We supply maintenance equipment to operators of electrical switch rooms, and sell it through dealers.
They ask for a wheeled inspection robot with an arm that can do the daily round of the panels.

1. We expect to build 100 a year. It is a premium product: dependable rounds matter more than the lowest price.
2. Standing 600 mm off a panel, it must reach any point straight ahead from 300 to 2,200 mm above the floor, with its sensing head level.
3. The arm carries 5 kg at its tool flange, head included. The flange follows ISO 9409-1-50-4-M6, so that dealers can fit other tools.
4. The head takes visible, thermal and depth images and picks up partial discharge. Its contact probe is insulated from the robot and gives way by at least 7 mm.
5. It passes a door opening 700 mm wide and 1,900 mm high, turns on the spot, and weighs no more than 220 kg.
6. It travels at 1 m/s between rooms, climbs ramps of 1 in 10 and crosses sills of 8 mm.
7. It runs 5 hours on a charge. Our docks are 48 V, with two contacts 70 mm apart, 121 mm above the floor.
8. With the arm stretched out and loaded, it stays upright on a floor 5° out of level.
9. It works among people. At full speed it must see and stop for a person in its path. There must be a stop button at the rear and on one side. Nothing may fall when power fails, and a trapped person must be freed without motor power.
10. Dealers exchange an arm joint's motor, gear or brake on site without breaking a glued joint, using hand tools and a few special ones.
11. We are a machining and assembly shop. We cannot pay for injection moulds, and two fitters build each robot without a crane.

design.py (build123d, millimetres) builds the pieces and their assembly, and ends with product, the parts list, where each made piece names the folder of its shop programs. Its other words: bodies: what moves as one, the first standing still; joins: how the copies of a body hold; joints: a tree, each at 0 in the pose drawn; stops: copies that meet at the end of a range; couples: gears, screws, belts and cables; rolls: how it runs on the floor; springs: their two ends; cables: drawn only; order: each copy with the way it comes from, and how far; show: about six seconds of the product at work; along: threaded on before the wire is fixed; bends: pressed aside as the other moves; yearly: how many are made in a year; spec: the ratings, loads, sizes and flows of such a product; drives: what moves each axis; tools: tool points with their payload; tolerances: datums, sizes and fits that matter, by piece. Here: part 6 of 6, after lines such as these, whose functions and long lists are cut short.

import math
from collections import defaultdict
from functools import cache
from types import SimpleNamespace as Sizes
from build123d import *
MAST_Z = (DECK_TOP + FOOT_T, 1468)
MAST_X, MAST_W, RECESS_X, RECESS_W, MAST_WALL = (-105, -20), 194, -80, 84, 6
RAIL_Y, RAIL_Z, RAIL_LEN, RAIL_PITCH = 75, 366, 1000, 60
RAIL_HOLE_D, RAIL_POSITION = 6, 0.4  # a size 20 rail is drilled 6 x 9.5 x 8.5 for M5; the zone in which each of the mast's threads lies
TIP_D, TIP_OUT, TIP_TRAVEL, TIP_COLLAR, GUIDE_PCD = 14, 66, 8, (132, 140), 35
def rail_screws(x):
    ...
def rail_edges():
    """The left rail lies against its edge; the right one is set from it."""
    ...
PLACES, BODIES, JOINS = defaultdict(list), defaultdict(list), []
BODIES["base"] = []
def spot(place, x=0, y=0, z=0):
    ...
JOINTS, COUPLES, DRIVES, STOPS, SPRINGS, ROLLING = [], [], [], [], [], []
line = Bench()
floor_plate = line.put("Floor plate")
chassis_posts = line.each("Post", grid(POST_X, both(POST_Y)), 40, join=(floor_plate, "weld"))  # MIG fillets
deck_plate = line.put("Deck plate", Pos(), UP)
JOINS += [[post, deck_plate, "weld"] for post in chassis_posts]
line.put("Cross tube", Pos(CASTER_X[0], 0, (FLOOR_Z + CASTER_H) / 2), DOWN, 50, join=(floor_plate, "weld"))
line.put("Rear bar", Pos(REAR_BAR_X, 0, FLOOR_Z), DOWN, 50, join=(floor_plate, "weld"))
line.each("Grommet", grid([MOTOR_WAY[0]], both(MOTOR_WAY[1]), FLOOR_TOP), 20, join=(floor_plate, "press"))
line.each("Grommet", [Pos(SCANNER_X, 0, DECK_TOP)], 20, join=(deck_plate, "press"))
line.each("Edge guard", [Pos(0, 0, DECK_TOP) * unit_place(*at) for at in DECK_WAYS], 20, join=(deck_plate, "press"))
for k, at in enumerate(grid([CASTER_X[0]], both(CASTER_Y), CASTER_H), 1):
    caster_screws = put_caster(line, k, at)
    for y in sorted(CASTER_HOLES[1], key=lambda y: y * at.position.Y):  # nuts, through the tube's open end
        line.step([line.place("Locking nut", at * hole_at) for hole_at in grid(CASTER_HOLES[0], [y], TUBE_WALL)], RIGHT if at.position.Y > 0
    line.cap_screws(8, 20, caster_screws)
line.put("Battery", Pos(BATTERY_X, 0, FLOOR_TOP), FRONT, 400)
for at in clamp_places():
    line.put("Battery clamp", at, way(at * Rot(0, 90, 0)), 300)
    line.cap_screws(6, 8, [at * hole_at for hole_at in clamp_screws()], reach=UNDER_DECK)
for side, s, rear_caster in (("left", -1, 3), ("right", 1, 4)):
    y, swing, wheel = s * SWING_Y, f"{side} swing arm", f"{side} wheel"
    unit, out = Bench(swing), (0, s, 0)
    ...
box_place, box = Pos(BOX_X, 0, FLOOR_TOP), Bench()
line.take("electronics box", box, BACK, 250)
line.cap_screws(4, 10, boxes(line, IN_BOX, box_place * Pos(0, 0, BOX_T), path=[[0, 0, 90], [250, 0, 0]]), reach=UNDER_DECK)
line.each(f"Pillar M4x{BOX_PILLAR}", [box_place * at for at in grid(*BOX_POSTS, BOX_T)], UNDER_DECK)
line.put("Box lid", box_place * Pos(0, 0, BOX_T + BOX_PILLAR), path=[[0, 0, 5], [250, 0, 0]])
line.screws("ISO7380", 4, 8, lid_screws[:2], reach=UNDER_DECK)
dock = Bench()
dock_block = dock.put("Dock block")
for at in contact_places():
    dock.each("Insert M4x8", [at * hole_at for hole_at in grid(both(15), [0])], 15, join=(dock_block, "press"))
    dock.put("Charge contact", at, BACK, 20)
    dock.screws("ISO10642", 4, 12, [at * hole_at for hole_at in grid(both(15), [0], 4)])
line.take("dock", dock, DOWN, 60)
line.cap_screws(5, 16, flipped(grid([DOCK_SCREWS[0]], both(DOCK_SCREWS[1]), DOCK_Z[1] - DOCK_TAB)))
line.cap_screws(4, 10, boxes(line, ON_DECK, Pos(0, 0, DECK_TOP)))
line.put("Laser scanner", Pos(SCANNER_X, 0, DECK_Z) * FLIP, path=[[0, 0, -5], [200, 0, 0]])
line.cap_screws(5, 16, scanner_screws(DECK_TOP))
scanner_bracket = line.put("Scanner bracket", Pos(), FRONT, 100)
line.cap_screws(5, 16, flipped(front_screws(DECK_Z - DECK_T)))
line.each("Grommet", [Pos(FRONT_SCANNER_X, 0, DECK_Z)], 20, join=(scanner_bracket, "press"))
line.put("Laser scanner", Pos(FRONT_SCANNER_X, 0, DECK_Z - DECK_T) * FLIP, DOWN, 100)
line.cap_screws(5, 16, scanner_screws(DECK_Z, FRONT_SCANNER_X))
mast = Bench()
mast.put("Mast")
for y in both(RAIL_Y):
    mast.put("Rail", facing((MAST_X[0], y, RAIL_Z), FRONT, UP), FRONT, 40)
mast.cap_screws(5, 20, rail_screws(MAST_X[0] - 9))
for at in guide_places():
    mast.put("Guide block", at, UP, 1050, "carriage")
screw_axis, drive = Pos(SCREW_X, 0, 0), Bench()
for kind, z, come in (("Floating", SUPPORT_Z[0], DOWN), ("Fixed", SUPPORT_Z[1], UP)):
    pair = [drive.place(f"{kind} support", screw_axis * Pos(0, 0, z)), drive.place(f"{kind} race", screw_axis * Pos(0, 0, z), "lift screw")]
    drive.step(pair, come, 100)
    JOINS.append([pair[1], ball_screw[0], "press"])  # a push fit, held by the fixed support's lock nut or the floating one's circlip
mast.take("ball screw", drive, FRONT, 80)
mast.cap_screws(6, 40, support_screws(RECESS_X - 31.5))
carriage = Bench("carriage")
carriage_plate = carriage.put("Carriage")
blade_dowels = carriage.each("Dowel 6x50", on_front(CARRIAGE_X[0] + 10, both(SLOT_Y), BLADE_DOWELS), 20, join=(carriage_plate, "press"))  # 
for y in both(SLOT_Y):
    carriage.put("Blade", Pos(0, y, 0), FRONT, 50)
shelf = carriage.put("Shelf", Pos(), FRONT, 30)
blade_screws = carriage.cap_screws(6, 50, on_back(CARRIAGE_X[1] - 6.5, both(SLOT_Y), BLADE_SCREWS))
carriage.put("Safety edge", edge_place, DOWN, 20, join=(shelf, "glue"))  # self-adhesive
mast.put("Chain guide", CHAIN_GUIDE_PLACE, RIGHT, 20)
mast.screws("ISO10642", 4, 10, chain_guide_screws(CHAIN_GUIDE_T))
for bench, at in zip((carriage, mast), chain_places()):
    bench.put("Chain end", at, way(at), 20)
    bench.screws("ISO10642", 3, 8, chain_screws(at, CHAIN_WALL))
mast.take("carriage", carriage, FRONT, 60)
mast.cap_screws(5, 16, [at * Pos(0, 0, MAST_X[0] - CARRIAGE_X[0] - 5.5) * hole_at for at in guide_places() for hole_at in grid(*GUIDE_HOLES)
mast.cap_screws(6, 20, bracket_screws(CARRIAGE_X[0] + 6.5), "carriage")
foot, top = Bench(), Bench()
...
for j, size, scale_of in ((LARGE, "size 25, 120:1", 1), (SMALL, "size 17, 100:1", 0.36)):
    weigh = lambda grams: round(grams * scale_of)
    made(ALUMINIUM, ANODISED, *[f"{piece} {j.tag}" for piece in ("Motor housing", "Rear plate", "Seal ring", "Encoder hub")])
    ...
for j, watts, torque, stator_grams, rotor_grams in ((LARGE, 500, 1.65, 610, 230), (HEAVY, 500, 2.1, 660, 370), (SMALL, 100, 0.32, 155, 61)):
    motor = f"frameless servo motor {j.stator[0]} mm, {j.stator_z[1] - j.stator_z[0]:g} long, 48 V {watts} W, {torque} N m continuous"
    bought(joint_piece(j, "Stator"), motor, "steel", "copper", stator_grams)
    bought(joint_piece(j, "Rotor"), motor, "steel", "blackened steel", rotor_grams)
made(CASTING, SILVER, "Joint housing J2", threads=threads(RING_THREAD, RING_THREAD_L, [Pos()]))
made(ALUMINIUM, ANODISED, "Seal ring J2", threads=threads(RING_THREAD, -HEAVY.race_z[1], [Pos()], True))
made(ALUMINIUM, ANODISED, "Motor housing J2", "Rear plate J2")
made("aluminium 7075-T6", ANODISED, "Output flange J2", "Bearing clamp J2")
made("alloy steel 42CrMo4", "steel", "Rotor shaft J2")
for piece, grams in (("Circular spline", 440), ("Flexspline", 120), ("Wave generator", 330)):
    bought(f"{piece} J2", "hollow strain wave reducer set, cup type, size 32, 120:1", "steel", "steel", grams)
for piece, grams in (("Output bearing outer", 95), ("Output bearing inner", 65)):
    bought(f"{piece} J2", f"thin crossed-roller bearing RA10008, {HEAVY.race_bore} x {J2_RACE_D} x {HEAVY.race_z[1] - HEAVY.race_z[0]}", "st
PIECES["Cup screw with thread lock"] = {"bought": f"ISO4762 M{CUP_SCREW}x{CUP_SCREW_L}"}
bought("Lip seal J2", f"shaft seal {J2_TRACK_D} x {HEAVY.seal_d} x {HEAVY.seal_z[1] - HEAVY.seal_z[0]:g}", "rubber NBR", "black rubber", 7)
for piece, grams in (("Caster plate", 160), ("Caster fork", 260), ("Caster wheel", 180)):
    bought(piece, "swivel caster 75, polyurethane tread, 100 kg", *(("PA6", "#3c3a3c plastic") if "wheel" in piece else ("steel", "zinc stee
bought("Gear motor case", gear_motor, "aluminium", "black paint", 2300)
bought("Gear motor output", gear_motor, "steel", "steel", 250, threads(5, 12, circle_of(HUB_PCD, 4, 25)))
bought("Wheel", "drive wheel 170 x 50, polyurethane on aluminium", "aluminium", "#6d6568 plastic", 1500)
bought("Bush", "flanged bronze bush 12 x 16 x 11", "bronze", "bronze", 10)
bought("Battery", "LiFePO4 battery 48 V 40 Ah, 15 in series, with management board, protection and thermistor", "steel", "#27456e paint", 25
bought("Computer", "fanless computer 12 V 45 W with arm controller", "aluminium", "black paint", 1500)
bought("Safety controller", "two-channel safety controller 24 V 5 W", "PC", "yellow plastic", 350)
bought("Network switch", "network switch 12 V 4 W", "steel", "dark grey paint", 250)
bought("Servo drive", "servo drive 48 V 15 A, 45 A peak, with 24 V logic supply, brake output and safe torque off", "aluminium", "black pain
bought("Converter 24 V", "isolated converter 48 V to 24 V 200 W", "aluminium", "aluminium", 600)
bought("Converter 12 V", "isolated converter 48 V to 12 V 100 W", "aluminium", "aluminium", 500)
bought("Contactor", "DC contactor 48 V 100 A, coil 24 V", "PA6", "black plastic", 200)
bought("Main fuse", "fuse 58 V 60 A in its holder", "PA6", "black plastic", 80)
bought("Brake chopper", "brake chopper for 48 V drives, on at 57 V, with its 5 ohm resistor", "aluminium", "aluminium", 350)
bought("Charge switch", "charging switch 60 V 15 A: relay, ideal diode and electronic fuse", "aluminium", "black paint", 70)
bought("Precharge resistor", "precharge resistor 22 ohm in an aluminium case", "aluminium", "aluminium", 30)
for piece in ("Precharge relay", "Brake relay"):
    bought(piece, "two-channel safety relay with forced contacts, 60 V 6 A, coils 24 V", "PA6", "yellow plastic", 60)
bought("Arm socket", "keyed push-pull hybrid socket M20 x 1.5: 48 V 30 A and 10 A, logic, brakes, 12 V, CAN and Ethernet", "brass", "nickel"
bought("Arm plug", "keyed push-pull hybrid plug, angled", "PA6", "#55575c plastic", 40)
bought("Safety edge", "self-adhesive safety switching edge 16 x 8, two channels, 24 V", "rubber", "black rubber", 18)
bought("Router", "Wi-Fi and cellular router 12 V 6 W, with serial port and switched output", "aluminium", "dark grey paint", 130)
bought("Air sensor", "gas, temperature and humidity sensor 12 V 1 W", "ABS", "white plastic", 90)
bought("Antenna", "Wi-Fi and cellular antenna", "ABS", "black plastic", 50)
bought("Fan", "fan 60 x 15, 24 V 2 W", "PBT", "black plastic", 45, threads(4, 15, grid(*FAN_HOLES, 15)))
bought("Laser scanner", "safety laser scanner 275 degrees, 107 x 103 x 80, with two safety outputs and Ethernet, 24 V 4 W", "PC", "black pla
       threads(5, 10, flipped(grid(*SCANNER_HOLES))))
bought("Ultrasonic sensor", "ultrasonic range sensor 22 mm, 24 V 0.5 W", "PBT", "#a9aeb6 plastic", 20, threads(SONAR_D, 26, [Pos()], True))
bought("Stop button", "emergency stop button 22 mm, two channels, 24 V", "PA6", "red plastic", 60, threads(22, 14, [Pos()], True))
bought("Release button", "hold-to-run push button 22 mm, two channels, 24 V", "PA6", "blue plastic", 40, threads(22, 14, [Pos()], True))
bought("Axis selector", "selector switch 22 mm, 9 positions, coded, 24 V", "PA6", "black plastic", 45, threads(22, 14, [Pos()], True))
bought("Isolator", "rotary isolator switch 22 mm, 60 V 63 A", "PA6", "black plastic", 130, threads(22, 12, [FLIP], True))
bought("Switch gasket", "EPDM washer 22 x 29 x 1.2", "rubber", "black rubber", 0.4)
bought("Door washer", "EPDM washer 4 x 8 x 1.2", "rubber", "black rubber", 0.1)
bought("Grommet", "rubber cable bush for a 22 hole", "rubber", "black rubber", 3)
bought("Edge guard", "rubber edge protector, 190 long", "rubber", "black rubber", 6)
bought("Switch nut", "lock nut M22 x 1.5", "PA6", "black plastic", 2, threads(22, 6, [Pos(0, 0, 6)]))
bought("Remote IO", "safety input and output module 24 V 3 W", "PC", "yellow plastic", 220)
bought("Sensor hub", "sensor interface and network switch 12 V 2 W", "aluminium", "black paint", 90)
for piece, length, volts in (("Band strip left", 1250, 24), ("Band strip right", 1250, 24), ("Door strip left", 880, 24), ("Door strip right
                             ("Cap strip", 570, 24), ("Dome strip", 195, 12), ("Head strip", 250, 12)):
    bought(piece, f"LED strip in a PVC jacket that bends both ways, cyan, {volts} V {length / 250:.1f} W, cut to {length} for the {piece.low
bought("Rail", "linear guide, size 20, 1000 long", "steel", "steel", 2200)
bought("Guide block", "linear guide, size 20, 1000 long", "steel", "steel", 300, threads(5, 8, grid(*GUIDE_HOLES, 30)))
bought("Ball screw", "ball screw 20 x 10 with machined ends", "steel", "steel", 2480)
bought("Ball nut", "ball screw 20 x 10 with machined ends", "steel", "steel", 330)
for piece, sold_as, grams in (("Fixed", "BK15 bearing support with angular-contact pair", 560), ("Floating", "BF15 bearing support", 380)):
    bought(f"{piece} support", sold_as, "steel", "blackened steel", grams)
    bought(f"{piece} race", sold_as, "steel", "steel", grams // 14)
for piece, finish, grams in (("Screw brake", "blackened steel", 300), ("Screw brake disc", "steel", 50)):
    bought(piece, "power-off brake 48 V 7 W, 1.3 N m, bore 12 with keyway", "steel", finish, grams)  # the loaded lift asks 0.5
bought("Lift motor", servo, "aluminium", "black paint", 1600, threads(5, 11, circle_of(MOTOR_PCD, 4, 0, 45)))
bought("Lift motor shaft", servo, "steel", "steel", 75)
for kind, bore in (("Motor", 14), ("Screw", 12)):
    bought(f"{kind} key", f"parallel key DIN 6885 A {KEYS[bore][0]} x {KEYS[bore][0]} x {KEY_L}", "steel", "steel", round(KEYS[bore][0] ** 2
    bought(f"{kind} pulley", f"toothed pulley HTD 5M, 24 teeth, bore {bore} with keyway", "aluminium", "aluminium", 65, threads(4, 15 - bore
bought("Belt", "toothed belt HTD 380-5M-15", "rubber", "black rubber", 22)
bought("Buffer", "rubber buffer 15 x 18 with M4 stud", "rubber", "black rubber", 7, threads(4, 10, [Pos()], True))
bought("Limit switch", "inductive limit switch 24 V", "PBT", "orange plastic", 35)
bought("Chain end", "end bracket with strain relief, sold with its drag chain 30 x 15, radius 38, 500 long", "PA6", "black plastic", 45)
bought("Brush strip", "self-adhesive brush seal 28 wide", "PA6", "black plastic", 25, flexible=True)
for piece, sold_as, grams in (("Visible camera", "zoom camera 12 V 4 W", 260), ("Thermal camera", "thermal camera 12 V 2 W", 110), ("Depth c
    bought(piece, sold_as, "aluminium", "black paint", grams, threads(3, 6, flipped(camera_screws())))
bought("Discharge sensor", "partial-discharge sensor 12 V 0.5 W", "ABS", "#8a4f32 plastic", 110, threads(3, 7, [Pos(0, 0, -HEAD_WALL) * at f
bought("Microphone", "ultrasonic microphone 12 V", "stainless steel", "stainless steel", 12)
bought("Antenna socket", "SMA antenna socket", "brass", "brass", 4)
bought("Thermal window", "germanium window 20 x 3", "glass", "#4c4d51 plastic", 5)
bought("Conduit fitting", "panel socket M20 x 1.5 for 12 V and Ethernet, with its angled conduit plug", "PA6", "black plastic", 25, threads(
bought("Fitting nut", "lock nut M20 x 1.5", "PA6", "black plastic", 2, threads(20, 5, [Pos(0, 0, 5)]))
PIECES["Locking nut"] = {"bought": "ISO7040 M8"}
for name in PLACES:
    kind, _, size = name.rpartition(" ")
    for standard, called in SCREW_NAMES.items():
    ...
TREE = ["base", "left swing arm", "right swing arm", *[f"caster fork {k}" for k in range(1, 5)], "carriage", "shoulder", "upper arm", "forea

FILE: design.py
product = {
    "name": "Power inspection robot with lift column and arm",
    "yearly": 100,
    "pieces": PIECES,
    "bodies": dict(BODIES),
    "joins": JOINS,
    "joints": sorted(JOINTS, key=lambda joint: TREE.index(joint["on"])),
    "stops": STOPS,
    "couples": COUPLES,
    "springs": SPRINGS,
    "bends": [[brush, copy] for k, brush in enumerate(brushes) for copy in (f"Blade-{k + 1}", *blade_screws[3 * k:3 * k + 3], *blade_dowels[2 * k:2 * k + 2])],
    "rolls": {"along": [-1, 0, 0], "wheels": ROLLING},
    "drives": DRIVES,
    "tolerances": {"Mast": {"datums": [[MAST_X[0], -RAIL_Y, RAIL_Z], [MAST_X[0] - 1, rail_edges()[0], RAIL_Z], [RECESS_X + MAST_WALL, 0, MAST_Z[0]]],  # rail seats, the left one's edge, foot
                            "features": [{"at": spot(at, z=-MAST_WALL), "d": 5, "position": RAIL_POSITION} for at in rail_screws(MAST_X[0])]}},
    "tools": [{"on": tool_flange, "at": spot(head_place), "payload_kg": 5}],  # the head is 3 kg of it, and is counted a second time
    "cables": CABLES,
    "order": line.steps,
    "show": [{"move": {"roll": 350}, "seconds": 1.2},
             {"move": {"lift": 450, "J1": 30, "J2": -15, "J3": -20, "J4": 10}, "seconds": 1.5},
             {"move": {"J1": 10, "J2": -35, "J3": -45, "J4": 35, "J5": 25, "J6": 30}, "seconds": 1.2},
             {"move": {"J5": 0, "J6": -45, "tip": TIP_TRAVEL}, "seconds": 0.8},
             {"move": {"lift": 0, "J1": 0, "J2": 0, "J3": 0, "J4": 0, "J6": 0, "tip": 0}, "seconds": 1.5}],
    "spec": {"grams": 194000, "volts": 48, "run_hours": 5},  # the mass is the sum of the pieces, to be weighed
}
